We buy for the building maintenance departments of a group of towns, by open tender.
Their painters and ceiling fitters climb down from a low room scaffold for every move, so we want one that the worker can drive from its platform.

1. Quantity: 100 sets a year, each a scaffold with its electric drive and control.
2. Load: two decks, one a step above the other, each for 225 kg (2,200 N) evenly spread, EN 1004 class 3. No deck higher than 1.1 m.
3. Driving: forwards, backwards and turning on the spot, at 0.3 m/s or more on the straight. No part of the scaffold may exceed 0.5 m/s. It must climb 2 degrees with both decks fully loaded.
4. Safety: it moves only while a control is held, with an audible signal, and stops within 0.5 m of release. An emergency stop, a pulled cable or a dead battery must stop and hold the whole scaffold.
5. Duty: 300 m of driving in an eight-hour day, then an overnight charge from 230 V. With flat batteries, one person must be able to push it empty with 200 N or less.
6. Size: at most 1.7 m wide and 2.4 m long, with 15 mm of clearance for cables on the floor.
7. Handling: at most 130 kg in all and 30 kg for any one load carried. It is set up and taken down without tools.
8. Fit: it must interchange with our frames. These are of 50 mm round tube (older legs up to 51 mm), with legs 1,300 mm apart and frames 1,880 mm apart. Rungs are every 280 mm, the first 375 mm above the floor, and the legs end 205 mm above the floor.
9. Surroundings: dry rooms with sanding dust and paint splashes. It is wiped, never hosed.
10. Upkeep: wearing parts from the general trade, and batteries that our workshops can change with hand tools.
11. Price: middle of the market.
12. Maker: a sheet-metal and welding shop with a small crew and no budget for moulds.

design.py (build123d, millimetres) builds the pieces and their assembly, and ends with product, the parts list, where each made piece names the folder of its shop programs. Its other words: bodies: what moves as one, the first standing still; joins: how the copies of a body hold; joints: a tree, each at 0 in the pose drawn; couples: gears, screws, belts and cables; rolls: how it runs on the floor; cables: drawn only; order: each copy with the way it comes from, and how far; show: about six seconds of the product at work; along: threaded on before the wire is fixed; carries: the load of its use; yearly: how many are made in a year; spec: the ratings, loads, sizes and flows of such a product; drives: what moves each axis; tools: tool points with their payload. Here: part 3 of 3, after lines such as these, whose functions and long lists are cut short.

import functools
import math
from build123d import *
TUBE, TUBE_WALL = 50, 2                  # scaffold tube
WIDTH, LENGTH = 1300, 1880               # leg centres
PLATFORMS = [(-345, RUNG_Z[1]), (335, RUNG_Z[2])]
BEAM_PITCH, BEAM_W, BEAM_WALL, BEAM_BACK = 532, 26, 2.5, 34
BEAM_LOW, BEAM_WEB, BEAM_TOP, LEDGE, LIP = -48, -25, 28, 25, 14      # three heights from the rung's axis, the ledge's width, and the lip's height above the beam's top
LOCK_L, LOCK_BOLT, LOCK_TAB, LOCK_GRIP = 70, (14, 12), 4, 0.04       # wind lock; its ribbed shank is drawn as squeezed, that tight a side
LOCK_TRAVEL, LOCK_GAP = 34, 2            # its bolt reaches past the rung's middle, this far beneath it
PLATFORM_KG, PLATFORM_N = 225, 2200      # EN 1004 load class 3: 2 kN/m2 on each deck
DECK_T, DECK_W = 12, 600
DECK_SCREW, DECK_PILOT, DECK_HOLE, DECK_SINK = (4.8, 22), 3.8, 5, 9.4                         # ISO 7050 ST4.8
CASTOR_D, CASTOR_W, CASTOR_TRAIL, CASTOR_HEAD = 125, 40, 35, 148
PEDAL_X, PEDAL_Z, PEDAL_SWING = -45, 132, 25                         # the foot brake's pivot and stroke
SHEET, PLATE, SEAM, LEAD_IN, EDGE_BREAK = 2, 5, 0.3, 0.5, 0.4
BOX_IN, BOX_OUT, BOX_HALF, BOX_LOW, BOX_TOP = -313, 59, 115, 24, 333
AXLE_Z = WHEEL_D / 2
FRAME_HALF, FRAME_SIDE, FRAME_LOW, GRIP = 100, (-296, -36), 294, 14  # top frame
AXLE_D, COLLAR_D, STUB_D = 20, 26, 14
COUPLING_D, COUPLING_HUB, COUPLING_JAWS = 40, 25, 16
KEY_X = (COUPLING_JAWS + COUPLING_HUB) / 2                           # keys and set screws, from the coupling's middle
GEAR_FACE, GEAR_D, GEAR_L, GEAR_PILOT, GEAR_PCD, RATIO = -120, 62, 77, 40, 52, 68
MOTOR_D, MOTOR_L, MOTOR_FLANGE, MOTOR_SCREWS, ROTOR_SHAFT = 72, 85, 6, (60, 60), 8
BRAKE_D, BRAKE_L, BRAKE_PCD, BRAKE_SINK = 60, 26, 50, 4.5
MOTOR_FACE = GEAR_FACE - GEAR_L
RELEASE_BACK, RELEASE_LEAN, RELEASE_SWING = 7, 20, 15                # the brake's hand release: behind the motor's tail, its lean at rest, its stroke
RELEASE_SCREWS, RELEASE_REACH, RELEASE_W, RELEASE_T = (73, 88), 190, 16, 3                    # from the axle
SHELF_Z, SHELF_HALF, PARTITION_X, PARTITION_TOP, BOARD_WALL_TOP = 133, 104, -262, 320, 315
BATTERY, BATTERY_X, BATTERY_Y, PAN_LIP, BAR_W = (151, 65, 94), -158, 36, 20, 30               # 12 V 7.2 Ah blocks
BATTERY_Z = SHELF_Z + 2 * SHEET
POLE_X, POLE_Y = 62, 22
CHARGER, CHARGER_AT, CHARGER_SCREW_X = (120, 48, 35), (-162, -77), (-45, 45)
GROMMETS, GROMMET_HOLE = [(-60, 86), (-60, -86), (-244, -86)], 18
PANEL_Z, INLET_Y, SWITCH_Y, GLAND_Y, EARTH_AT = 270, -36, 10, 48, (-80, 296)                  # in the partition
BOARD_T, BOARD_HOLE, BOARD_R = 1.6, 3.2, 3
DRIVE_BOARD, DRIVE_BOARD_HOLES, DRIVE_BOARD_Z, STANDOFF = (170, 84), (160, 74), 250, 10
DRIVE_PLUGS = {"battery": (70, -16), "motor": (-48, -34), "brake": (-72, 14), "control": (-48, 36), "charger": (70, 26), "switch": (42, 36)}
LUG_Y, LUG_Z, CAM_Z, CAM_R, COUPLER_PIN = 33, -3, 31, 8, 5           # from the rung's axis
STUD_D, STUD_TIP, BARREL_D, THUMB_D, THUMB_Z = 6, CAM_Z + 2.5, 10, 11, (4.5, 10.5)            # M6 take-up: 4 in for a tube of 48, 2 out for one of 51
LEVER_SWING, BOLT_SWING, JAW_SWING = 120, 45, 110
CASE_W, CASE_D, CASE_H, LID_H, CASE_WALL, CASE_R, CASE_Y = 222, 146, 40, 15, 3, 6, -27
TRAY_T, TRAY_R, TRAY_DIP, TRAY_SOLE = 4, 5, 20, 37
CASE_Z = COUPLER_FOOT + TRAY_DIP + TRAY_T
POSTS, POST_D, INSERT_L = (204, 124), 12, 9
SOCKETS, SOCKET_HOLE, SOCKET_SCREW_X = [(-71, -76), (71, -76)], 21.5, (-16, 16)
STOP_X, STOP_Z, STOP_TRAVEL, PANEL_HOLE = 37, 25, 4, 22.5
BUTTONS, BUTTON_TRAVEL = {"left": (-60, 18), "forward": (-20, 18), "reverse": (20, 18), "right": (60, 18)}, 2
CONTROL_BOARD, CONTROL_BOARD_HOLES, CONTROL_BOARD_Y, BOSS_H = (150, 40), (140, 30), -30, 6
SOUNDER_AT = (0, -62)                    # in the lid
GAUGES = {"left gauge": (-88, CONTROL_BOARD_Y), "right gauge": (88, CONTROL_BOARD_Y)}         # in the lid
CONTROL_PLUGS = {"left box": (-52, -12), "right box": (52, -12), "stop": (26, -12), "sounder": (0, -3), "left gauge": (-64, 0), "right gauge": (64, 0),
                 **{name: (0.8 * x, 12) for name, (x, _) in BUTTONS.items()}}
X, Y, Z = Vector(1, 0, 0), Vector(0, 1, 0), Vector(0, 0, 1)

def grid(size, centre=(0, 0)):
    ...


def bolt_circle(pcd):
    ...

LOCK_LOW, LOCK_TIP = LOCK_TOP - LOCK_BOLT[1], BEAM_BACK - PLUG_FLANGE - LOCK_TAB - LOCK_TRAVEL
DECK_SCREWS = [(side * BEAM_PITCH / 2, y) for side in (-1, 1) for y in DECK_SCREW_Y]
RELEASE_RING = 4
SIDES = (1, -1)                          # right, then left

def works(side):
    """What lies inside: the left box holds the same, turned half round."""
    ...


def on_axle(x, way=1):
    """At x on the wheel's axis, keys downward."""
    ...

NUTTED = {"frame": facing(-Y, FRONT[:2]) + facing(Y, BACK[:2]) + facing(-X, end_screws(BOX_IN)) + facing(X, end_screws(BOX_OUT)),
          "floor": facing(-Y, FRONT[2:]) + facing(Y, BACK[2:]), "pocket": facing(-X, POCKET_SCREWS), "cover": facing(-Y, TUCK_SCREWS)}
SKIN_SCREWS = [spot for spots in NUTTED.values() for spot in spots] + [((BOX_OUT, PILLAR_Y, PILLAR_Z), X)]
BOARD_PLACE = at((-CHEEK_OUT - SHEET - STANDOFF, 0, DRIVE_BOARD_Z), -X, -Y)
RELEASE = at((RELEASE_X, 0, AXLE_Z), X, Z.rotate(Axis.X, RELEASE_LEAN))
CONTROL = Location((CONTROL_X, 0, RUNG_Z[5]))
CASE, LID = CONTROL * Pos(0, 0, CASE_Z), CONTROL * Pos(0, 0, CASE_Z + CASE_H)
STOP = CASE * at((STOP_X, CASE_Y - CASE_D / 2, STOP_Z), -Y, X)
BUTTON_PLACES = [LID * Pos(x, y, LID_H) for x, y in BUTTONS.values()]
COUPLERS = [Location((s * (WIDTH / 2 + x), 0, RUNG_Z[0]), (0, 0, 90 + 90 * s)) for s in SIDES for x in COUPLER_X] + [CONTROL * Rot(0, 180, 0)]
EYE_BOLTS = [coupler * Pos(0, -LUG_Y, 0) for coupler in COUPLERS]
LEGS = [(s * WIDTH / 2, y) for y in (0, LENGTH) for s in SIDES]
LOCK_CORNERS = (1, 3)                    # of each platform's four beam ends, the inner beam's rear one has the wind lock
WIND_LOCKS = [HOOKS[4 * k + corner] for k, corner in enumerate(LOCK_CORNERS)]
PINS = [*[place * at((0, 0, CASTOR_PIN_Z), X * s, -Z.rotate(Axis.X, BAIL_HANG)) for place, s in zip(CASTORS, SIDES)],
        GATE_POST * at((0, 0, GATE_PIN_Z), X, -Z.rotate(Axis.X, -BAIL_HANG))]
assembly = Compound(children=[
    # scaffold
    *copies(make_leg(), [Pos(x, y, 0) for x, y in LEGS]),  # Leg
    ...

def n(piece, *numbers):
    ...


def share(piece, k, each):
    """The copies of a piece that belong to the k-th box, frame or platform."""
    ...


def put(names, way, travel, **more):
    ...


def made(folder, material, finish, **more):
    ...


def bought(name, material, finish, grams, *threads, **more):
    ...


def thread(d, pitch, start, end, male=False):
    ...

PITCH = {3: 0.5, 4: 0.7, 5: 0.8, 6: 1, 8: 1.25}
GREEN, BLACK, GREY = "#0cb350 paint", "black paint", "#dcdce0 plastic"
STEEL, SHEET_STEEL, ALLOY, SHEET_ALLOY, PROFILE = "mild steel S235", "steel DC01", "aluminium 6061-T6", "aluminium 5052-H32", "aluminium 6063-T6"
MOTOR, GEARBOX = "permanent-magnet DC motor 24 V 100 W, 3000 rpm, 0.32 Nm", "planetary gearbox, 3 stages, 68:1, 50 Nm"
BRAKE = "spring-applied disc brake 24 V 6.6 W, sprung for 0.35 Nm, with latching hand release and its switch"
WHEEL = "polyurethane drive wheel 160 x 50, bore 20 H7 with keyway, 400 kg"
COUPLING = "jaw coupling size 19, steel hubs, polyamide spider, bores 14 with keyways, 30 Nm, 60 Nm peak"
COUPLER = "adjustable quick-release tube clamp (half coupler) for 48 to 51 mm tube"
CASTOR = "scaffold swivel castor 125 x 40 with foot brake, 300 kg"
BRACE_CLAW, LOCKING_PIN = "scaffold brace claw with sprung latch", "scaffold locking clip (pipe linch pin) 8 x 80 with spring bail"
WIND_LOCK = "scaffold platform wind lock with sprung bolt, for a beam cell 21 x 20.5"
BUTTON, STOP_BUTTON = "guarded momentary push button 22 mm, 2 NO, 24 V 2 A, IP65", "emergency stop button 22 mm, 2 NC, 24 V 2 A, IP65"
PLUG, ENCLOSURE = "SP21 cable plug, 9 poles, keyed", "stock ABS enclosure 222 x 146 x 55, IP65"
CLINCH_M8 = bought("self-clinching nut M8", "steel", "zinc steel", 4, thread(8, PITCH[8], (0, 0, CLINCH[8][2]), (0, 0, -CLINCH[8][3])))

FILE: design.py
# Screws in tapped holes of carrier and drive, and the tie screws, are set with thread locker, which is not listed as a join
STANDARD = {
    "ISO7380 M8x60": ["Spigot bolt", "Hinge bolt"], "ISO7040 M8": ["Spigot nut", "Hinge nut"],
    "ISO7380 M8x12": ["Skin screw"], "ISO7380 M5x10": ["Hatch screw"], "ISO7380 M5x12": ["Hatch top screw"],
    "CLINCH M5": ["Hatch nut"], "ISO7380 M5x8": ["Cap centre screw", "Floor screw", "Shelf screw"],
    "ISO4762 M8x20": ["Coupler screw"], "ISO4762 M5x20": ["Housing screw"],
    "BEARING 6004": ["Bearing inner ring", "Bearing outer ring"], "ISO10642 M6x16": ["End screw"], "ISO4762 M5x25": ["Cap screw", "Bracket screw"],
    "ISO7089 M14": ["Coupling washer"], "ISO4026 M5x10": ["Set screw"], "ISO4762 M6x110": ["Tie screw"],
    "CLINCH M6": ["Tie nut"], "ISO7380 M4x8": ["Charger screw", "Release screw"], "ISO7380 M3x8": ["Inlet screw"],
    "CLINCH M3": ["Inlet nut"], "STUD M4x12": ["Earth stud"], "ISO10511 M4": ["Earth nut"], "SWITCH rocker": ["Main switch"], "GLAND M16": ["Cable gland"],
    "ISO7380 M4x10": ["Tray screw"], "ISO4762 M4x16": ["Lid screw"], "TAPPING 2.9x8": ["Control board screw"],
    "ISO7380 M3x6": ["Socket screw", "Board screw", "Standoff screw"], "ISO4762 M5x14": ["Gearbox screw", "Motor screw"], "ISO4762 M4x30": ["Brake screw"]}

pieces = {
    **{name: made(name.lower().replace(" ", "_"), material, finish) for names, material, finish in [
        (["Leg", "Rung", "Spigot", "Brace", "Cross tube", "Platform hook", "Hinge channel", "Front rail", "Rear rail", "Rear stay", "Gate post", "Gate sleeve",
          "Bearing housing", "Bearing cap", "Motor bracket"], ALLOY, "aluminium"),
        (["Platform beam"], PROFILE, "aluminium"), (["Front stay"], "aluminium 6061-T4", "aluminium"), (["Deck"], "plywood", "#7f9c84 paint"),
        (["Right hood", "Left hood", "Right cover", "Left cover", "Hatch", "Right top frame", "Left top frame"], SHEET_STEEL, GREEN),
        (["Leg socket", "Saddle", "Cheek", "Pillar", "Backing bar"], STEEL, GREEN), (["Release handle"], STEEL, "zinc steel"), (["Battery bar"], SHEET_STEEL, "zinc steel"),
        (["Floor tray", "Shelf", "Hand pocket", "Battery pan"], SHEET_ALLOY, BLACK), (["Control tray"], SHEET_ALLOY, GREEN),
        (["Axle"], "steel C45", "blackened steel"), (["Wheel spacer", "End washer"], "free-cutting steel 11SMnPb30", "blackened steel"),
        (["Drive board", "Control board"], "FR4", "green plastic")] for name in names},
    **{name: {"bought": size, **({"finish": "zinc steel"} if size.startswith("ISO") else {})} for size, names in STANDARD.items() for name in names},
    "Claw": bought(BRACE_CLAW, "aluminium", "aluminium", 220), "Claw latch": bought(BRACE_CLAW, "aluminium", "aluminium", 15),
    "Beam plug": bought("ribbed tube plug 26 x 25", "HDPE", "black plastic", 4),
    "Hinge bush": bought("flanged plain bush 8 x 10 x 5", "acetal (POM)", "#d9d9d4 plastic", 0.3),
    "Locking pin": bought(LOCKING_PIN, "steel", "zinc steel", 40), "Pin bail": bought(LOCKING_PIN, "spring steel", "zinc steel", 7, flexible=True),
    "Wind lock case": bought(WIND_LOCK, "PA6", "black plastic", 22), "Wind lock bolt": bought(WIND_LOCK, "PA6-GF30", "black plastic", 16),

    "Deck screw": bought("countersunk tapping screw ISO 7050 ST4.8 x 22", "steel", "zinc steel", 2.6,
                         thread(DECK_SCREW[0], -1.6, (0, 0, (DECK_SCREW[0] - DECK_SINK) / 2), (0, 0, -DECK_SCREW[1]), True)),
    "Castor stem": bought(CASTOR, "steel", "zinc steel", 450), "Castor fork": bought(CASTOR, "steel", "zinc steel", 480),
    "Castor pedal": bought(CASTOR, "steel", "zinc steel", 115), "Castor centre": bought(CASTOR, "PA6", "#303032 plastic", 160),
    "Castor tyre": bought(CASTOR, "TPU", "#59595b plastic", 220),
    "Coupler shim": bought("shim washer 8.4 x 28 x 1", "steel", "zinc steel", 4),
    "Skin nut": CLINCH_M8, "Coupler nut": CLINCH_M8,
    "Coupler base": bought(COUPLER, "aluminium", "chrome", 70), "Coupler jaw": bought(COUPLER, "aluminium", "chrome", 50),
    "Coupler eye": bought(COUPLER, "steel", "chrome", 5), "Coupler lever": bought(COUPLER, "aluminium", "chrome", 28), "Coupler pin": bought(COUPLER, "steel", "chrome", 5),
    "Coupler eye bolt": bought(COUPLER, "steel", "chrome", 8, thread(STUD_D, PITCH[STUD_D], (0, 0, THUMB_Z[1]), (0, 0, STUD_TIP), True)),
    "Cam pin": bought(COUPLER, "steel", "chrome", 11, thread(STUD_D, PITCH[STUD_D], (0, 0, CAM_Z - BARREL_D / 2), (0, 0, CAM_Z + BARREL_D / 2))),
    "Wheel key": bought("parallel key DIN 6885 A 6x6x40", "steel C45", "steel", 11), "Coupling key": bought("parallel key DIN 6885 A 5x5x22", "steel C45", "steel", 4),
    "Wheel centre": bought(WHEEL, "aluminium", "aluminium", 700), "Tyre": bought(WHEEL, "polyurethane", "#8a8a8a plastic", 330),
    "Coupling hub": bought(COUPLING, "steel", "steel", 220, thread(5, PITCH[5], (COUPLING_D / 2, 0, KEY_X), (STUB_D / 2 + 2.3, 0, KEY_X))),
    "Coupling spider": bought(COUPLING, "PA6", "#d9d9d4 plastic", 8),
    "Gearbox case": bought(GEARBOX, "steel", "steel", 720, *[thread(5, PITCH[5], (*p, 0), (*p, -12)) for p in bolt_circle(GEAR_PCD)],
                           *[thread(5, PITCH[5], (*p, -GEAR_L), (*p, 8 - GEAR_L)) for p in grid(MOTOR_SCREWS)]),
    "Gearbox output": bought(GEARBOX, "steel", "steel", 520), "Sun pinion": bought(GEARBOX, "steel", "steel", 12),
    "Motor stator": bought(MOTOR, "steel", BLACK, 1000, *[thread(4, PITCH[4], (*p, -MOTOR_L), (*p, 11 - MOTOR_L)) for p in bolt_circle(BRAKE_PCD)]),
    "Motor rotor": bought(MOTOR, "steel", "copper", 550),
    "Brake coil": bought(BRAKE, "steel", "zinc steel", 370), "Brake disc": bought(BRAKE, "steel", "steel", 30),
    "Brake lever": bought(BRAKE, "steel", "zinc steel", 65, *[thread(4, PITCH[4], (x, 0, 0), (x, 0, RELEASE_RING)) for x in RELEASE_SCREWS]),
    "Standoff": bought("hexagon spacer M3 x 10, tapped through", "brass", "brass", 1.6, thread(3, PITCH[3], (0, 0, 0), (0, 0, STANDOFF))),
    "Battery": bought("sealed lead-acid battery 12 V 7.2 Ah", "ABS", "#2b2b2e plastic", 2400),
    "Pan lining": bought("self-adhesive EPDM foam tape 15 x 3", "foam", "black rubber", 4),
    "Charger": bought("potted lead-acid charger 230 V to 24 V 2 A, IP67, with drive inhibit", "aluminium", "aluminium", 300,
                      *[thread(4, PITCH[4], (x, 0, 0), (x, 0, 8)) for x in CHARGER_SCREW_X]),
    "Mains inlet": bought("IEC 60320 C14 mains inlet 250 V with fuse 2 A, panel seal and sealed rear boot, IP54", "PA6 V0", "black plastic", 14),
    "Inlet cap": bought("sealing cap for a C14 inlet", "rubber EPDM", "black rubber", 7),
    "Control housing": bought(f"base of a {ENCLOSURE}, drilled", "ABS", GREY, 200, *[thread(4, PITCH[4], (*p, z), (*p, z + way * INSERT_L))
                                                                                 for p in grid(POSTS, (0, CASE_Y)) for z, way in ((0, 1), (CASE_H, -1))]),
    "Control lid": bought(f"lid of a {ENCLOSURE}, drilled", "ABS", GREY, 130), "Lid gasket": bought(f"gasket of a {ENCLOSURE}", "foam", "black rubber", 1),
    "Warning plate": bought("printed self-adhesive warning plate 130 x 40 x 1", "PC", "yellow plastic", 6),
    "Battery gauge": bought("sealed panel LED battery gauge 22 mm, 24 V 10 mA", "PC", "black plastic", 16, thread(22, 1, (0, 0, 0), (0, 0, -18), True)),
    "Earth lug": bought("ring terminal M4", "brass", "brass", 0.4), "Grommet": bought("open grommet 18 x 2", "rubber EPDM", "black rubber", 2),
    "Gland nut": bought("gland lock nut M16x1.5", "PA6", "black plastic", 2, thread(16, 1.5, (0, 0, 0), (0, 0, 5))),
    "Button body": bought(BUTTON, "PA6", "black plastic", 16, thread(22, 1, (0, 0, 0), (0, 0, -18), True)), "Button cap": bought(BUTTON, "PC", "black plastic", 3),
    "Stop body": bought(STOP_BUTTON, "PA6", "black plastic", 26, thread(22, 1, (0, 0, 0), (0, 0, -16), True)),
    "Stop collar": bought(STOP_BUTTON, "PA6", "yellow plastic", 2), "Stop head": bought(STOP_BUTTON, "PC", "#ee3b22 plastic", 14),
    "Sounder": bought("sealed panel piezo sounder 22 mm, 6 to 28 V, 10 mA and 85 dB at 24 V", "PA6", "black plastic", 18, thread(22, 1, (0, 0, 0), (0, 0, -18), True)),
    "Panel nut": bought("panel nut M22x1", "PA6", "black plastic", 1, thread(22, 1, (0, 0, 0), (0, 0, 3))),
    "Cable socket": bought("SP21 flange socket, 9 poles, keyed", "PA6", "black plastic", 14, thread(21, 1, (0, 0, 15), (0, 0, 4), True)),
    "Plug ring": bought(PLUG, "PA6", "black plastic", 6, thread(21, 1, (0, 0, 5), (0, 0, 15))),
    "Plug body": bought(PLUG, "PA6", "#2d6fe0 plastic", 20), "Plug nut": bought(PLUG, "PA6", "black plastic", 7)}

HANDS = {1: "Right", 2: "Left"}
bodies, joints, joins, couples, drives = {"scaffold": []}, [], [], [], []


def join(kind, host, *names):
    joins.extend([name, host, kind] for name in names)


def skin_nuts(k, host):
    hosts = [name for name, spots in NUTTED.items() for _ in spots]
    return [(nut, spot[1]) for nut, name, spot in zip(share("Skin nut", k, len(hosts)), hosts, SKIN_SCREWS) if name == host]


def drive_box(k, side):
    """Lists one box's bodies, joints and joins, and gives the steps that build it."""
    hand, out = HANDS[k], X * side
    one = lambda *names: [f"{name}-{k}" for name in names]
    some = lambda name, each: share(name, k, each)
    flip = lambda way: Vector(side * way.X, way.Y, way.Z)
    by_way = lambda spots, sign: [put([name for name, w in spots if w == way], flip(way) * sign, 15) for way in (X, -X, Y, -Y, Z) if any(w == way for _, w in spots)]
    frame, hood, cover = (f"{hand} {name}-1" for name in ("top frame", "hood", "cover"))
    cheeks, housings, hubs, keys, grubs = (some(name, 2) for name in ("Cheek", "Bearing housing", "Coupling hub", "Coupling key", "Set screw"))
    inner_rings, outer_rings = some("Bearing inner ring", 2), some("Bearing outer ring", 2)
    shelf, axle, saddle, socket, floor, pocket = one("Shelf", "Axle", "Saddle", "Leg socket", "Floor tray", "Hand pocket")

    wheel, rotor = f"{hand.lower()} wheel", f"{hand.lower()} rotor"
    bodies[wheel] = one("Axle", "Wheel key", "Wheel centre", "Tyre", "Wheel spacer", "End washer", "End screw", "Coupling washer", "Coupling spider", "Gearbox output") + inner_rings + hubs + keys + grubs
    bodies[rotor] = one("Motor rotor", "Sun pinion", "Brake disc")
    for name, x in ((wheel, 0), (rotor, MOTOR_FACE - MOTOR_L / 2)):
        joints.append({"name": name, "type": "hinge", "on": "scaffold", "moves": name, "at": list((works(side) * on_axle(x)).position), "axis": [1, 0, 0]})
    couples.append({"follows": rotor, "drive": wheel, "ratio": RATIO, "between": one("Sun pinion", "Gearbox output"), "unit": True})
    release, lever = f"{hand.lower()} brake release", Plane(works(side) * RELEASE)
    bodies[release] = one("Brake lever", "Release handle") + some("Release screw", 2)
    joints.append({"name": release, "type": "hinge", "on": "scaffold", "moves": release, "at": list(lever.origin), "axis": list(-out), "range": [0, RELEASE_SWING],
                   "holds_by": one("Brake lever", "Brake coil")})
    # 0.32 N m x 68 x 0.7 at 44 rpm, which is 0.37 m/s; the driver's limit of 10 A gives twice that, and the brake holds 24 N m
    drives.append({"joint": wheel, "by": one("Motor stator", "Motor rotor"), "rated": 15, "peak": 30, "speed": 265, "brake": True})

    join("weld", saddle, *cheeks, socket)  # MIG fillets
    join("weld", frame, socket, *cheeks)
    join("weld", f"Backing bar-{k}", frame, socket)  # stitched along the frame
    join("rests", socket, f"Leg-{k}")
    join("weld", cheeks[1], *one("Pillar"))
    join("weld", shelf, pocket, *one("Battery pan"))  # TIG stitches
    # A clinch nut holds by the sheet's metal that flows into its groove, which is drawn as a plain shank
    for host, name in (("frame", frame), ("floor", floor), ("pocket", pocket), ("cover", cover)):
        join("press", name, *[nut for nut, _ in skin_nuts(k, host)])
    join("press", frame, *some("Hatch nut", 2))
    join("press", shelf, *some("Inlet nut", 2), *one("Tie nut", "Earth stud"))
    join("press", *one("Mains inlet", "Inlet cap"))
    join("glue", *one("Battery pan", "Pan lining"))
    join("snap", shelf, *one("Main switch"))
    join("press", axle, *inner_rings)
    join("press", *one("Motor rotor", "Sun pinion", "Brake disc"))  # the disc slides on a pressed hexagon hub; the two are drawn as one
    couplers = range(2 * k - 1, 2 * k + 1)

    return [
        {"group": f"{hand} frame", "steps": [
            {"put": [frame]}, *by_way(skin_nuts(k, "frame"), -1), put(some("Hatch nut", 2), Y, 15),
            {"put": one("Backing bar"), "path": [[0, 0, -10], [side * GRIP, 0, 0], [0, 0, -35]]}]},
        {"group": f"{hand} pocket", "steps": [{"put": [pocket]}, *by_way(skin_nuts(k, "pocket"), -1)]},
        {"put": [saddle]}, put(cheeks, -Z, 140), put(socket, Z, 20), put(f"@{hand} frame", Z, 40), put(one("Pillar"), out, 20),
        {"group": f"{hand} board", "steps": [{"put": one("Drive board")}, put(some("Standoff", 4), out, 15), put(some("Board screw", 4), -out, 12)]},
        {"group": f"{hand} shelf", "steps": [
            {"put": [shelf]}, put(one("Tie nut"), -Z, 10), put(some("Inlet nut", 2), out, 10), put(one("Earth stud"), -out, 15),
            put(f"@{hand} pocket", -out, 20), put(one("Battery pan"), Z, 30), put(one("Pan lining"), Z, 25), put(some("Grommet", 3), Z, 15),
            put(one("Mains inlet", "Main switch", "Cable gland"), -out, 30), put(some("Inlet screw", 2), -out, 12), put(one("Gland nut", "Earth lug"), out, 15),
            put(one("Earth nut"), out, 15), put(one("Inlet cap"), -out, 15), put(f"@{hand} board", -out, 20), put(some("Standoff screw", 4), out, 12)]},
        put(f"@{hand} shelf", -Z, 320), put(some("Shelf screw", 4), -out, 240),
        put(one("Wheel centre", "Tyre"), -Z, 160), put(housings[0], -out, 25), put(some("Housing screw", 4), -out, 25),
        # Each bearing is pressed by its inner ring against the axle's free far end, the inner one on the bench; the outer rings slide into their housings
        {"group": f"{hand} axle", "steps": [{"put": [axle]}, put([inner_rings[0], outer_rings[0]], -out, 45), put(one("Wheel key"), -Z, 10)]},
        put(f"@{hand} axle", -out, 100), put(one("Wheel spacer"), out, 30),
        put(housings[1], out, 25), put([inner_rings[1], outer_rings[1]], out, 20), put(one("End washer"), out, 10), put(one("End screw"), out, 20),
        put(one("Bearing cap"), out, 15), put(some("Cap screw", 4), out, 30),
        put(one("Coupling washer"), -out, 35), put(keys[0], -Z, 10), put(hubs[0], -out, 35), put(grubs[0], -Z, 15), put(one("Coupling spider"), -out, 20),
        {"group": f"{hand} motor", "steps": [
            # Brake hub and pinion are each pressed on against the rotor's bare far end
            {"put": one("Motor stator", "Motor rotor")}, put(one("Brake coil", "Brake disc", "Brake lever"), -out, 20), put(some("Brake screw", 4), -out, 35),
            put(one("Sun pinion"), out, 25), put(one("Gearbox case", "Gearbox output"), out, 30), put(some("Motor screw", 4), -out, 18), put(keys[1], -Z, 10),
            put(one("Motor bracket"), out, 40), put(some("Gearbox screw", 4), out, 100), put(hubs[1], out, 100), put(grubs[1], -Z, 40)]},
        put(f"@{hand} motor", -out, 90), put(some("Bracket screw", 4), -out, 30),
        {"put": one("Release handle"), "path": [list(lever.x_dir * -30), list(Y * -side * 120)]}, put(some("Release screw", 2), -out, 12),
        {"group": f"{hand} floor", "steps": [{"put": [floor]}, *by_way(skin_nuts(k, "floor"), -1)]},
        put(f"@{hand} floor", -Z, 115), put(some("Floor screw", 2), -out, 15), put(one("Charger"), -out, 220), put(some("Charger screw", 2), -Z, 12),
        *[{"put": [battery], "path": [[0, 0, PAN_LIP + 5], [0, way * side * 130, 0]]} for battery, way in zip(some("Battery", 2), (-1, 1))],
        put(one("Battery bar"), Z, 25), put(one("Tie screw"), Z, 115),
        {"group": f"{hand} cover", "steps": [{"put": [cover]}, *by_way(skin_nuts(k, "cover"), -1)]},
        put(f"@{hand} cover", Z, 320), put(hood, Z, 320),
        *by_way(list(zip(some("Skin screw", len(SKIN_SCREWS)), [way for _, way in SKIN_SCREWS])), 1), put(one("Cap centre screw"), out, 12),
        put(one("Hatch"), Z, 60), put(some("Hatch screw", 2), -Y, 15), put(one("Hatch top screw"), Z, 15), put(some("Coupler shim", 2), Z, 10),
        *[step for c in couplers for step in coupler(c, "Rung-1")]]


def opened(*couplers):
    swung = (("Coupler jaw", 75), ("Coupler eye", -85), ("Coupler eye bolt", -85), ("Cam pin", -85), ("Coupler lever", -85))
    return {f"{part}-{k}": list(Plane(COUPLERS[k - 1]).y_dir * reach) for k in couplers for part, reach in swung}


def coupler(k, rung):
    base, jaw, eye, bolt, lever = (f"Coupler {part}-{k}" for part in ("base", "jaw", "eye", "eye bolt", "lever"))
    pins, frame = share("Coupler pin", k, 2), Plane(COUPLERS[k - 1])
    unlocked = {f"coupler lever {k}": LEVER_SWING}
    hinges = [(f"coupler bolt {k}", "scaffold", [eye, bolt, f"Cam pin-{k}"], (-LUG_Y, LUG_Z), [0, BOLT_SWING], {"after": unlocked}),
              (f"coupler lever {k}", f"coupler bolt {k}", [lever], (-LUG_Y, CAM_Z), [0, LEVER_SWING], {}),
              (f"coupler jaw {k}", "scaffold", [jaw], (LUG_Y, LUG_Z), [-JAW_SWING, 0], {"after": {**unlocked, f"coupler bolt {k}": BOLT_SWING}})]
    for name, on, copies, pivot, swing, more in hinges:
        bodies[name] = copies
        joints.append({"name": name, "type": "hinge", "on": on, "moves": name, "at": list(frame.from_local_coords((0, *pivot))), "axis": list(frame.x_dir),
                       "range": swing, "holds_by": [lever, jaw], **more})
    join("clamp", rung, base)  # the shut jaw presses the rung into the base
    join("press", base, *pins)
    return [put([base, jaw, eye, bolt, lever, *pins, f"Cam pin-{k}"], frame.z_dir, 20), put(f"Coupler screw-{k}", frame.z_dir, 40, aside=opened(k))]


def end_frame(k):
    legs, rungs, channels = share("Leg", k, 2), share("Rung", k, 6), share("Hinge channel", k, 2)
    for leg in legs:
        join("weld", leg, *rungs)  # TIG all round
    join("weld", legs[0], *channels)
    bolts, nuts = share("Spigot bolt", k, 2), share("Spigot nut", k, 2)
    return [{"put": legs[:1]}, put(rungs, -X, 30), put(legs[1], -X, 30), put(channels, Y * (3 - 2 * k), 20), put(share("Spigot", k, 2), Z, 110),
            *[step for bolt, nut, s in zip(bolts, nuts, SIDES) for step in (put(bolt, X * s, 65), put(nut, X * -s, 15))]]


def locking_pin(k, tube):
    join("snap", tube, f"Pin bail-{k}")  # the sprung eye catches behind the tube, so the pin can't work out
    return [put([f"Locking pin-{k}", f"Pin bail-{k}"], Plane(PINS[k - 1]).z_dir, 75)]  # the bail is sprung aside, and then over the tip


def castor(k):
    hand, (x, y) = HANDS[k].lower(), LEGS[k + 1]
    swivel, wheel, pedal = (f"{hand} castor {name}" for name in ("swivel", "wheel", "pedal"))
    bodies[swivel], bodies[wheel], bodies[pedal] = [f"Castor fork-{k}"], [f"Castor centre-{k}", f"Castor tyre-{k}"], [f"Castor pedal-{k}"]
    joints.append({"name": swivel, "type": "hinge", "on": "scaffold", "moves": swivel, "at": [x, y, CASTOR_HEAD - 5], "axis": [0, 0, 1]})
    joints.append({"name": wheel, "type": "hinge", "on": swivel, "moves": wheel, "at": [x - CASTOR_TRAIL, y, CASTOR_D / 2], "axis": [0, 1, 0]})
    joints.append({"name": pedal, "type": "hinge", "on": swivel, "moves": pedal, "at": [x + PEDAL_X, y, PEDAL_Z], "axis": [0, -1, 0], "range": [0, PEDAL_SWING],
                   "holds_by": bodies[pedal] + bodies[swivel]})
    return [put([f"Castor stem-{k}", *bodies[swivel], *bodies[wheel], *bodies[pedal]], -Z, 100), *locking_pin(k, f"Leg-{k + 2}")]


def side_frame():
    # The gates fold on their four bolts and the post once pin, braces and platforms are off; erected they are locked, and count as the scaffold
    front, rear = n("Front rail", 1, 2), n("Rear rail", 1, 2)
    for host, rails in (("Gate post-1", front), ("Front stay-1", front), ("Gate sleeve-1", rear), ("Rear stay-1", rear)):
        join("weld", host, *rails)
    for k, name in enumerate(front + rear, 1):
        join("press", name, *share("Hinge bush", k, 2))
    bushes = share("Hinge bush", 1, 8)
    return [{"put": ["Gate sleeve-1"]}, put(rear, Y, 20), put("Rear stay-1", X, 30), put("Gate post-1", Z, 680), put(front, -Y, 20), put("Front stay-1", -X, 40),
            put(bushes[::2], Z, 10), put(bushes[1::2], -Z, 10)]


def brace(k, rung):
    claws, latches = share("Claw", k, 2), share("Claw latch", k, 2)
    join("crimp", f"Brace-{k}", *claws)
    for latch, name in zip(latches, n("Rung", rung, rung + 6)):
        join("snap", name, latch)
    return [{"group": f"brace {k}", "steps": [{"put": [f"Brace-{k}"]}, put([claws[0], latches[0]], -Y, 50), put([claws[1], latches[1]], Y, 50)]}, put(f"@brace {k}", Z, 75)]


def platform(k, rung):
    beams, tubes, hooks, plugs = share("Platform beam", k, 2), share("Cross tube", k, 3), share("Platform hook", k, 4), share("Beam plug", k, 3)
    case, bolt, lock = f"Wind lock case-{k}", f"Wind lock bolt-{k}", f"wind lock {k}"
    plugs.insert(LOCK_CORNERS[k - 1], case)
    for i, beam in enumerate(beams):
        join("weld", beam, *tubes, *hooks[2 * i:2 * i + 2])
        join("press", beam, *plugs[2 * i:2 * i + 2])  # by their ribs, which are not drawn
    join("rests", f"Rung-{rung}", *hooks[::2])
    join("rests", f"Rung-{rung + 6}", *hooks[1::2])
    bodies[lock] = [bolt]
    joints.append({"name": lock, "type": "slide", "on": "scaffold", "moves": lock, "at": list((WIND_LOCKS[k - 1] * Pos(0, BEAM_BACK, LOCK_LOW)).position),
                   "axis": [0, -1, 0], "range": [0, LOCK_TRAVEL]})
    return [{"group": f"platform {k}", "steps": [
        {"put": beams[:1]}, put(tubes, -X, 20), put(beams[1], -X, 20), put(hooks[::2], -Y, 70), put(hooks[1::2], Y, 70), put(plugs[::2], -Y, 15),
        put([plug for plug in plugs[1::2] if plug != case], Y, 15), put(f"Deck-{k}", Z, 30), put(share("Deck screw", k, len(DECK_SCREWS)), Z, 30)]},
        {"put": [f"@platform {k}"], "path": [[0, 0, 100], [-PLATFORMS[k - 1][0] / 8, 0, 0], [0, -2000, 0]]},
        put([case, bolt], Y, BEAM_BACK + LOCK_L + TUBE)]


def control_unit():
    join("press", "Control tray-1", "Coupler nut-1")
    join("glue", "Control lid-1", "Warning plate-1")
    for k, (name, place) in enumerate(zip(BUTTONS, BUTTON_PLACES), 1):
        bodies[f"{name} button"] = [f"Button cap-{k}"]
        joints.append({"name": f"{name} button", "type": "slide", "on": "scaffold", "moves": f"{name} button", "at": list(place.position), "axis": [0, 0, -1], "range": [0, BUTTON_TRAVEL]})
    bodies["stop button"] = ["Stop head-1"]
    joints.append({"name": "stop button", "type": "slide", "on": "scaffold", "moves": "stop button", "at": list(STOP.position), "axis": [0, 1, 0], "range": [0, STOP_TRAVEL]})
    return [{"put": ["Control housing-1"]},
            {"group": "tray", "steps": [{"put": ["Control tray-1"]}, put("Coupler nut-1", Z, 10), *coupler(5, "Rung-6")]},
            put("@tray", -Z, 20), put(share("Tray screw", 1, 4), -Z, 15), put(n("Cable socket", 1, 2), -Z, 20), put(share("Socket screw", 1, 4), -Z, 10),
            put(["Stop body-1", "Stop collar-1", "Stop head-1"], -Y, 40), put("Panel nut-5", Y, 35),
            put("Control board-1", Z, 40), put(share("Control board screw", 1, 4), Z, 12),
            {"group": "lid", "steps": [{"put": ["Control lid-1"]}, put("Lid gasket-1", -Z, 10), put("Warning plate-1", Z, 10), *[put([f"Button body-{k}", f"Button cap-{k}"], Z, 40) for k in range(1, 5)],
                                       put(["Sounder-1", *n("Battery gauge", 1, 2)], Z, 40), put(n("Panel nut", 1, 2, 3, 4, 6, 7, 8), -Z, 35)]},
            put("@lid", Z, 30), put(share("Lid screw", 1, 4), Z, 20)]


order = [
    {"group": "right box", "steps": drive_box(1, 1)}, {"group": "left box", "steps": drive_box(2, -1)},
    {"group": "control unit", "steps": control_unit()}, {"group": "front frame", "steps": end_frame(1)},
    {"group": "driven frame", "steps": [{"put": ["@control unit"]}, put("@front frame", -Z, 45, aside=opened(5))]},
    {"put": ["@right box"]}, put("@left box", -X, 100), put("@driven frame", Z, 230, aside=opened(1, 2, 3, 4)),
    {"group": "side frame", "steps": side_frame()}, put("@side frame", Y, 40), put(n("Hinge bolt", 1, 2), Z, 65), put(n("Hinge nut", 1, 2), -Z, 15),
    {"group": "rear frame", "steps": end_frame(2)}, put("@rear frame", Y, 40), put(n("Hinge bolt", 3, 4), Z, 65), put(n("Hinge nut", 3, 4), -Z, 15),
    *locking_pin(3, "Gate sleeve-1"), *castor(1), *castor(2), *brace(1, 6), *brace(2, 6), *brace(3, 1), *platform(1, 2), *platform(2, 3),
    *[put([f"Plug ring-{k}", f"Plug body-{k}", f"Plug nut-{k}"], -Z, 20) for k in (1, 2)]]


BEND = 3.2                               # a wire's bend radius, in diameters
XH_MOUTH, POWER_MOUTH = 7, 10            # sockets' heights; each lead ends in its socket's keyed mate, which is not drawn


def cable(d, finish, spots, ways):
    return {"d": d, "finish": f"{finish} rubber", "through": [["scaffold", list(p), list(way)] for p, way in zip(spots, ways)]}


def wire(place, d, finish, *corners):
    """Straight runs, rounded at the corners, which are given at place."""
    points = [(place * Pos(*p)).position for p in corners]
    legs = [(b - a).normalized() for a, b in zip(points, points[1:])]
    spots, ways = points[:1], legs[:1]
    for corner, come, go in zip(points[1:], legs, legs[1:]):
        radius, half = BEND * d, math.radians(come.get_angle(go) / 2)
        back, crown = radius * math.tan(half), radius / math.cos(half) - radius
        spots += [corner - come * back, corner + (go - come).normalized() * crown, corner + go * back]
        ways += [come, (come + go).normalized(), go]
    return cable(d, finish, spots + points[-1:], ways + legs[-1:])


def plug(name, aside=0):
    """Mouth of a socket on the drive board."""
    x, y = DRIVE_PLUGS[name]
    return tuple((BOARD_PLACE * Pos(x + aside, y, BOARD_T + (XH_MOUTH if name in ("switch", "control") else POWER_MOUTH))).position)


def header(name, aside=0):
    """Mouth of a socket on the control board."""
    x, y = CONTROL_PLUGS[name]
    return x + aside, CONTROL_BOARD_Y + y, CASE_WALL + BOSS_H + BOARD_T + XH_MOUTH


def ahead(spot, x):
    """Straight out from a socket, as far as x."""
    return x, *spot[1:]


def loom(place):
    """One box's wiring."""
    run, tail, pole_z = functools.partial(wire, place), MOTOR_FACE - MOTOR_L, BATTERY_Z + BATTERY[2] + 4
    pole_x, outer, inner = BATTERY_X + POLE_X, BATTERY_Y + POLE_Y, BATTERY_Y - POLE_Y
    (drive_x, drive_y), (charge_x, charge_y), (mains_x, mains_y) = GROMMETS
    plus, minus, above, charger_z = plug("battery", 3.6), plug("battery", -3.6), SHELF_Z + 26, BOX_LOW + 20
    live, earth, lug_x = (PARTITION_X + 24, INLET_Y, PANEL_Z + 1), (PARTITION_X + 24, INLET_Y, PANEL_Z + 7), PARTITION_X + SHEET + 1.8
    return [
        run(3.5, "red", (pole_x + 3, -outer, pole_z), (-80, -outer, pole_z), ahead(plus, -66), plus),
        run(3.5, "black", (pole_x + 3, outer, pole_z), (-77, outer, pole_z), ahead(minus, -77), minus),
        run(3.5, "red", *[(pole_x - back, side * inner, pole_z) for back, side in ((3, -1), (20, -1), (20, 1), (3, 1))]),
        *[run(3, colour, plug("motor", a), ahead(plug("motor", a), a - 71), (a - 71, drive_y - 2.5, 178), (drive_x + a, drive_y - 2.5, above),
              (drive_x + a, drive_y - 2.5, AXLE_Z + a), (tail + 14, 64, AXLE_Z + a), (tail + 14, MOTOR_D / 2, AXLE_Z + a)) for colour, a in (("red", 2.5), ("black", -2.5))],
        run(4, "black", plug("brake"), ahead(plug("brake"), -71), (-71, drive_y + 3, 215), (drive_x, drive_y + 3, above), (drive_x, drive_y + 3, AXLE_Z),
            (tail - 14, 74, AXLE_Z), (tail - 14, BRAKE_D / 2, AXLE_Z)),
        run(5, "black", plug("charger"), ahead(plug("charger"), -74), (-74, charge_y, 225), (charge_x, charge_y, above), (charge_x, charge_y, charger_z),
            (CHARGER_AT[0] + CHARGER[0] / 2, charge_y, charger_z)),
        run(6, "grey", live, ahead(live, -214), (-214, mains_y, 244), (mains_x, mains_y, above + 20), (mains_x, mains_y, charger_z), (CHARGER_AT[0] - CHARGER[0] / 2, mains_y, charger_z)),
        run(3, "yellow", earth, ahead(earth, -224), (-224, -56, EARTH_AT[1]), (lug_x, -56, EARTH_AT[1]), (lug_x, EARTH_AT[0] + 4.5, EARTH_AT[1])),
        *[run(2, "black", (PARTITION_X + 17, SWITCH_Y, PANEL_Z + 2 * a), (-160, SWITCH_Y - a, PANEL_Z + a), ahead(plug("switch", a), -85), plug("switch", a)) for a in (-1.25, 1.25)]]


LEAD_Z, SLACK_Z = 31, 8                  # the lid's leads have slack, so that the lid stands on its rear edge while they are plugged in


def lid_lead(start, far, rise, mouth):
    """Back as far as y = far, forward over the case's floor, up at rise, and into its socket."""
    turn = start[0], far
    return wire(CASE, 3, "black", (*start, LEAD_Z), (*turn, LEAD_Z), (*turn, SLACK_Z), (*rise, SLACK_Z), (*rise, LEAD_Z), (*mouth[:2], LEAD_Z), mouth)


def control_cable(side, *hanging):
    """From its plug down the frame, in by the hand hole and the gland, to the drive board."""
    x, y = SOCKETS[side > 0]
    start = (CONTROL * Pos(x, y, CASE_Z - TRAY_T - 53)).position
    within = [(x, GLAND_Y, PANEL_Z) for x in (BOX_IN + 14, PARTITION_X - 25, PARTITION_X + 8, PARTITION_X + 25)] + [(-170, GLAND_Y, 274), ahead(plug("control"), -90), plug("control")]
    spots = [start, start - Z * 22, start - Z * 45, *map(Vector, hanging), *[(works(side) * Pos(*p)).position for p in within]]
    legs = [(b - a).normalized() for a, b in zip(spots, spots[1:])]
    return cable(8, "black", spots, [(come + go).normalized() for come, go in zip(legs[:1] + legs, legs + legs[-1:])])


# Rails, in each box; the two boxes' circuits are not connected:
#   230 V, 0.4 A: mains inlet with its fuse -> 3-core 0.75 mm2 -> charger and its case; the earth pin -> 1.5 mm2 -> stud in the partition.
#   The coat is masked under the stud's lug and the heads of the shelf and skin screws, which carry the earth to carrier and skin.
#   24 V, 10 A peak: two batteries in series -> 2.5 mm2 -> drive board J1 -> fuse 15 A -> stop relay -> shunt -> reversing relays -> motor relay -> J2 -> 2 x 1.5 mm2 -> motor -> chopper.
#   28 V, 2 A: charger -> 3 x 0.75 mm2 -> J5 -> resettable fuse -> fuse -> batteries; its third core drops this box's ready relay.
#   24 V, 0.4 A: resettable fuse -> J6 -> main switch -> 5 V regulator and controller; by J3 and the switch of the brake's hand release -> ready relay's coil;
#   and by J4 and the control cable (9 x 0.34 mm2) -> control board -> this box's battery gauge, and its stop loop.
#   Stop loop, 24 V, 0.35 A: stop button (NC) -> the other box's cable and ready contact -> this box's ready contact -> the coils of stop relay and motor relay,
#   the chopper's gate driver, and J3 -> 4 x 0.25 mm2 -> brake coil -> brake transistor. Through a diode it also feeds the four buttons -> four inputs of each box,
#   and on the left socket the sounder, whose capacitor keeps it going while the drives ramp down.
# So the stop button, a pulled plug, or either box being off, flat, fused, on charge or freed by hand takes the supply from both motors and both brakes, without software.
# Each motor's circuit is then open, so that the scaffold can be pushed once both brakes are freed by hand.
# Both sockets are wired alike, and a link in the left box's J4 plug tells it its hand, so the plugs may be exchanged. Turns run at a third of the speed:
# 11 degrees a second, 0.38 m/s at the rear legs. There are no encoders: each controller holds its motor's back EMF, from rail voltage, duty and current.
cables = [
    control_cable(1, (4, -70, 1642), (24, -52, 1500), (26, -42, 1340), (32, -38, 1212), (44, -40, 1052), (54, -48, 925), (94, -42, 815), (172, -36, 674),
                  (243, -36, 570), (276, -36, 482), (286, -36, 385), (292, -20, 320), (306, 0, 286), (330, 11, PANEL_Z + 2)),
    control_cable(-1, (-151, -70, 1635), (-150, -52, 1480), (-163, -42, 1320), (-168, -38, 1195), (-162, -38, 1055), (-152, -36, 930), (-141, -36, 792),
                  (-135, -36, 670), (-122, -45, 555), (-118, -55, 472), (-139, -65, 398), (-175, -70, 347), (-234, -78, 288), (-285, -82, 259), (-322, -83, PANEL_Z - 5)),
    *loom(works(1)), *loom(works(-1)),
    *[wire(CASE, 4, "black", (x, y, 8), (x, y, 34), (*header(name)[:2], 34), header(name)) for (x, y), name in zip(SOCKETS, ("left box", "right box"))],
    *[wire(CASE, 2, "black", (SOUNDER_AT[0] + dx, SOUNDER_AT[1] + 8.5, 33), (dx, 36, 40), (dx, 36, 26), (*header("sounder", dx)[:2], 26), header("sounder", dx)) for dx in (-1.25, 1.25)],
    *[lid_lead((x, y + 8.5), 25, (x - math.copysign(8, x), -4), header(name)) for name, (x, y) in GAUGES.items()],
    *[wire(CASE, 3, "red", (STOP_X + dx, CASE_Y - CASE_D / 2 + 34, 31), (*header("stop", dx)[:2], 31), header("stop", dx)) for dx in (-2.5, 2.5)],
    *[lid_lead((x + dx, y + 8.5), 40, (x + dx, 2), header(name, dx)) for name, (x, y) in BUTTONS.items() for dx in (-2.5, 2.5)]]


def travel(distance, swivel, rolled):
    """The scaffold drives to distance; the castors swing to trail, and roll."""
    castors = {f"{hand} castor {joint}": value for hand in ("right", "left") for joint, value in (("swivel", swivel), ("wheel", round(math.degrees(rolled / (CASTOR_D / 2)))))}
    return {"roll": distance, **castors}


product = {
    "name": "Scaffold drive on a folding room scaffold", "yearly": 100,
    "pieces": pieces, "bodies": bodies, "joins": joins, "joints": joints, "couples": couples, "drives": drives, "order": order, "cables": cables,
    "rolls": {"along": [0, 1, 0], "wheels": [["right wheel", "Tyre-1"], ["left wheel", "Tyre-2"]]},
    "tools": [{"on": f"Deck-{k}", "at": [x, LENGTH / 2, z + BEAM_TOP + DECK_T], "payload_kg": PLATFORM_KG} for k, (x, z) in enumerate(PLATFORMS, 1)],
    "carries": [{"on": [deck], "newtons": PLATFORM_N} for deck in n("Deck", 1, 2)],
    "show": [{"move": {"forward button": BUTTON_TRAVEL}, "seconds": 0.3}, {"move": travel(100, 90, 60), "seconds": 0.6}, {"move": travel(800, 90, 760), "seconds": 1.9, "steady": True},
             {"move": {"forward button": 0, "reverse button": BUTTON_TRAVEL}, "seconds": 0.4}, {"move": travel(650, -90, 840), "seconds": 0.7},
             {"move": travel(0, -90, 1490), "seconds": 1.8, "steady": True}, {"move": {"reverse button": 0, "stop button": STOP_TRAVEL}, "seconds": 0.3}],
    "spec": {"grams": 108000, "volts": 24, "watts": 200, "loads": [{"joint": f"{hand} wheel", "newton_metres": 30} for hand in ("right", "left")]}}
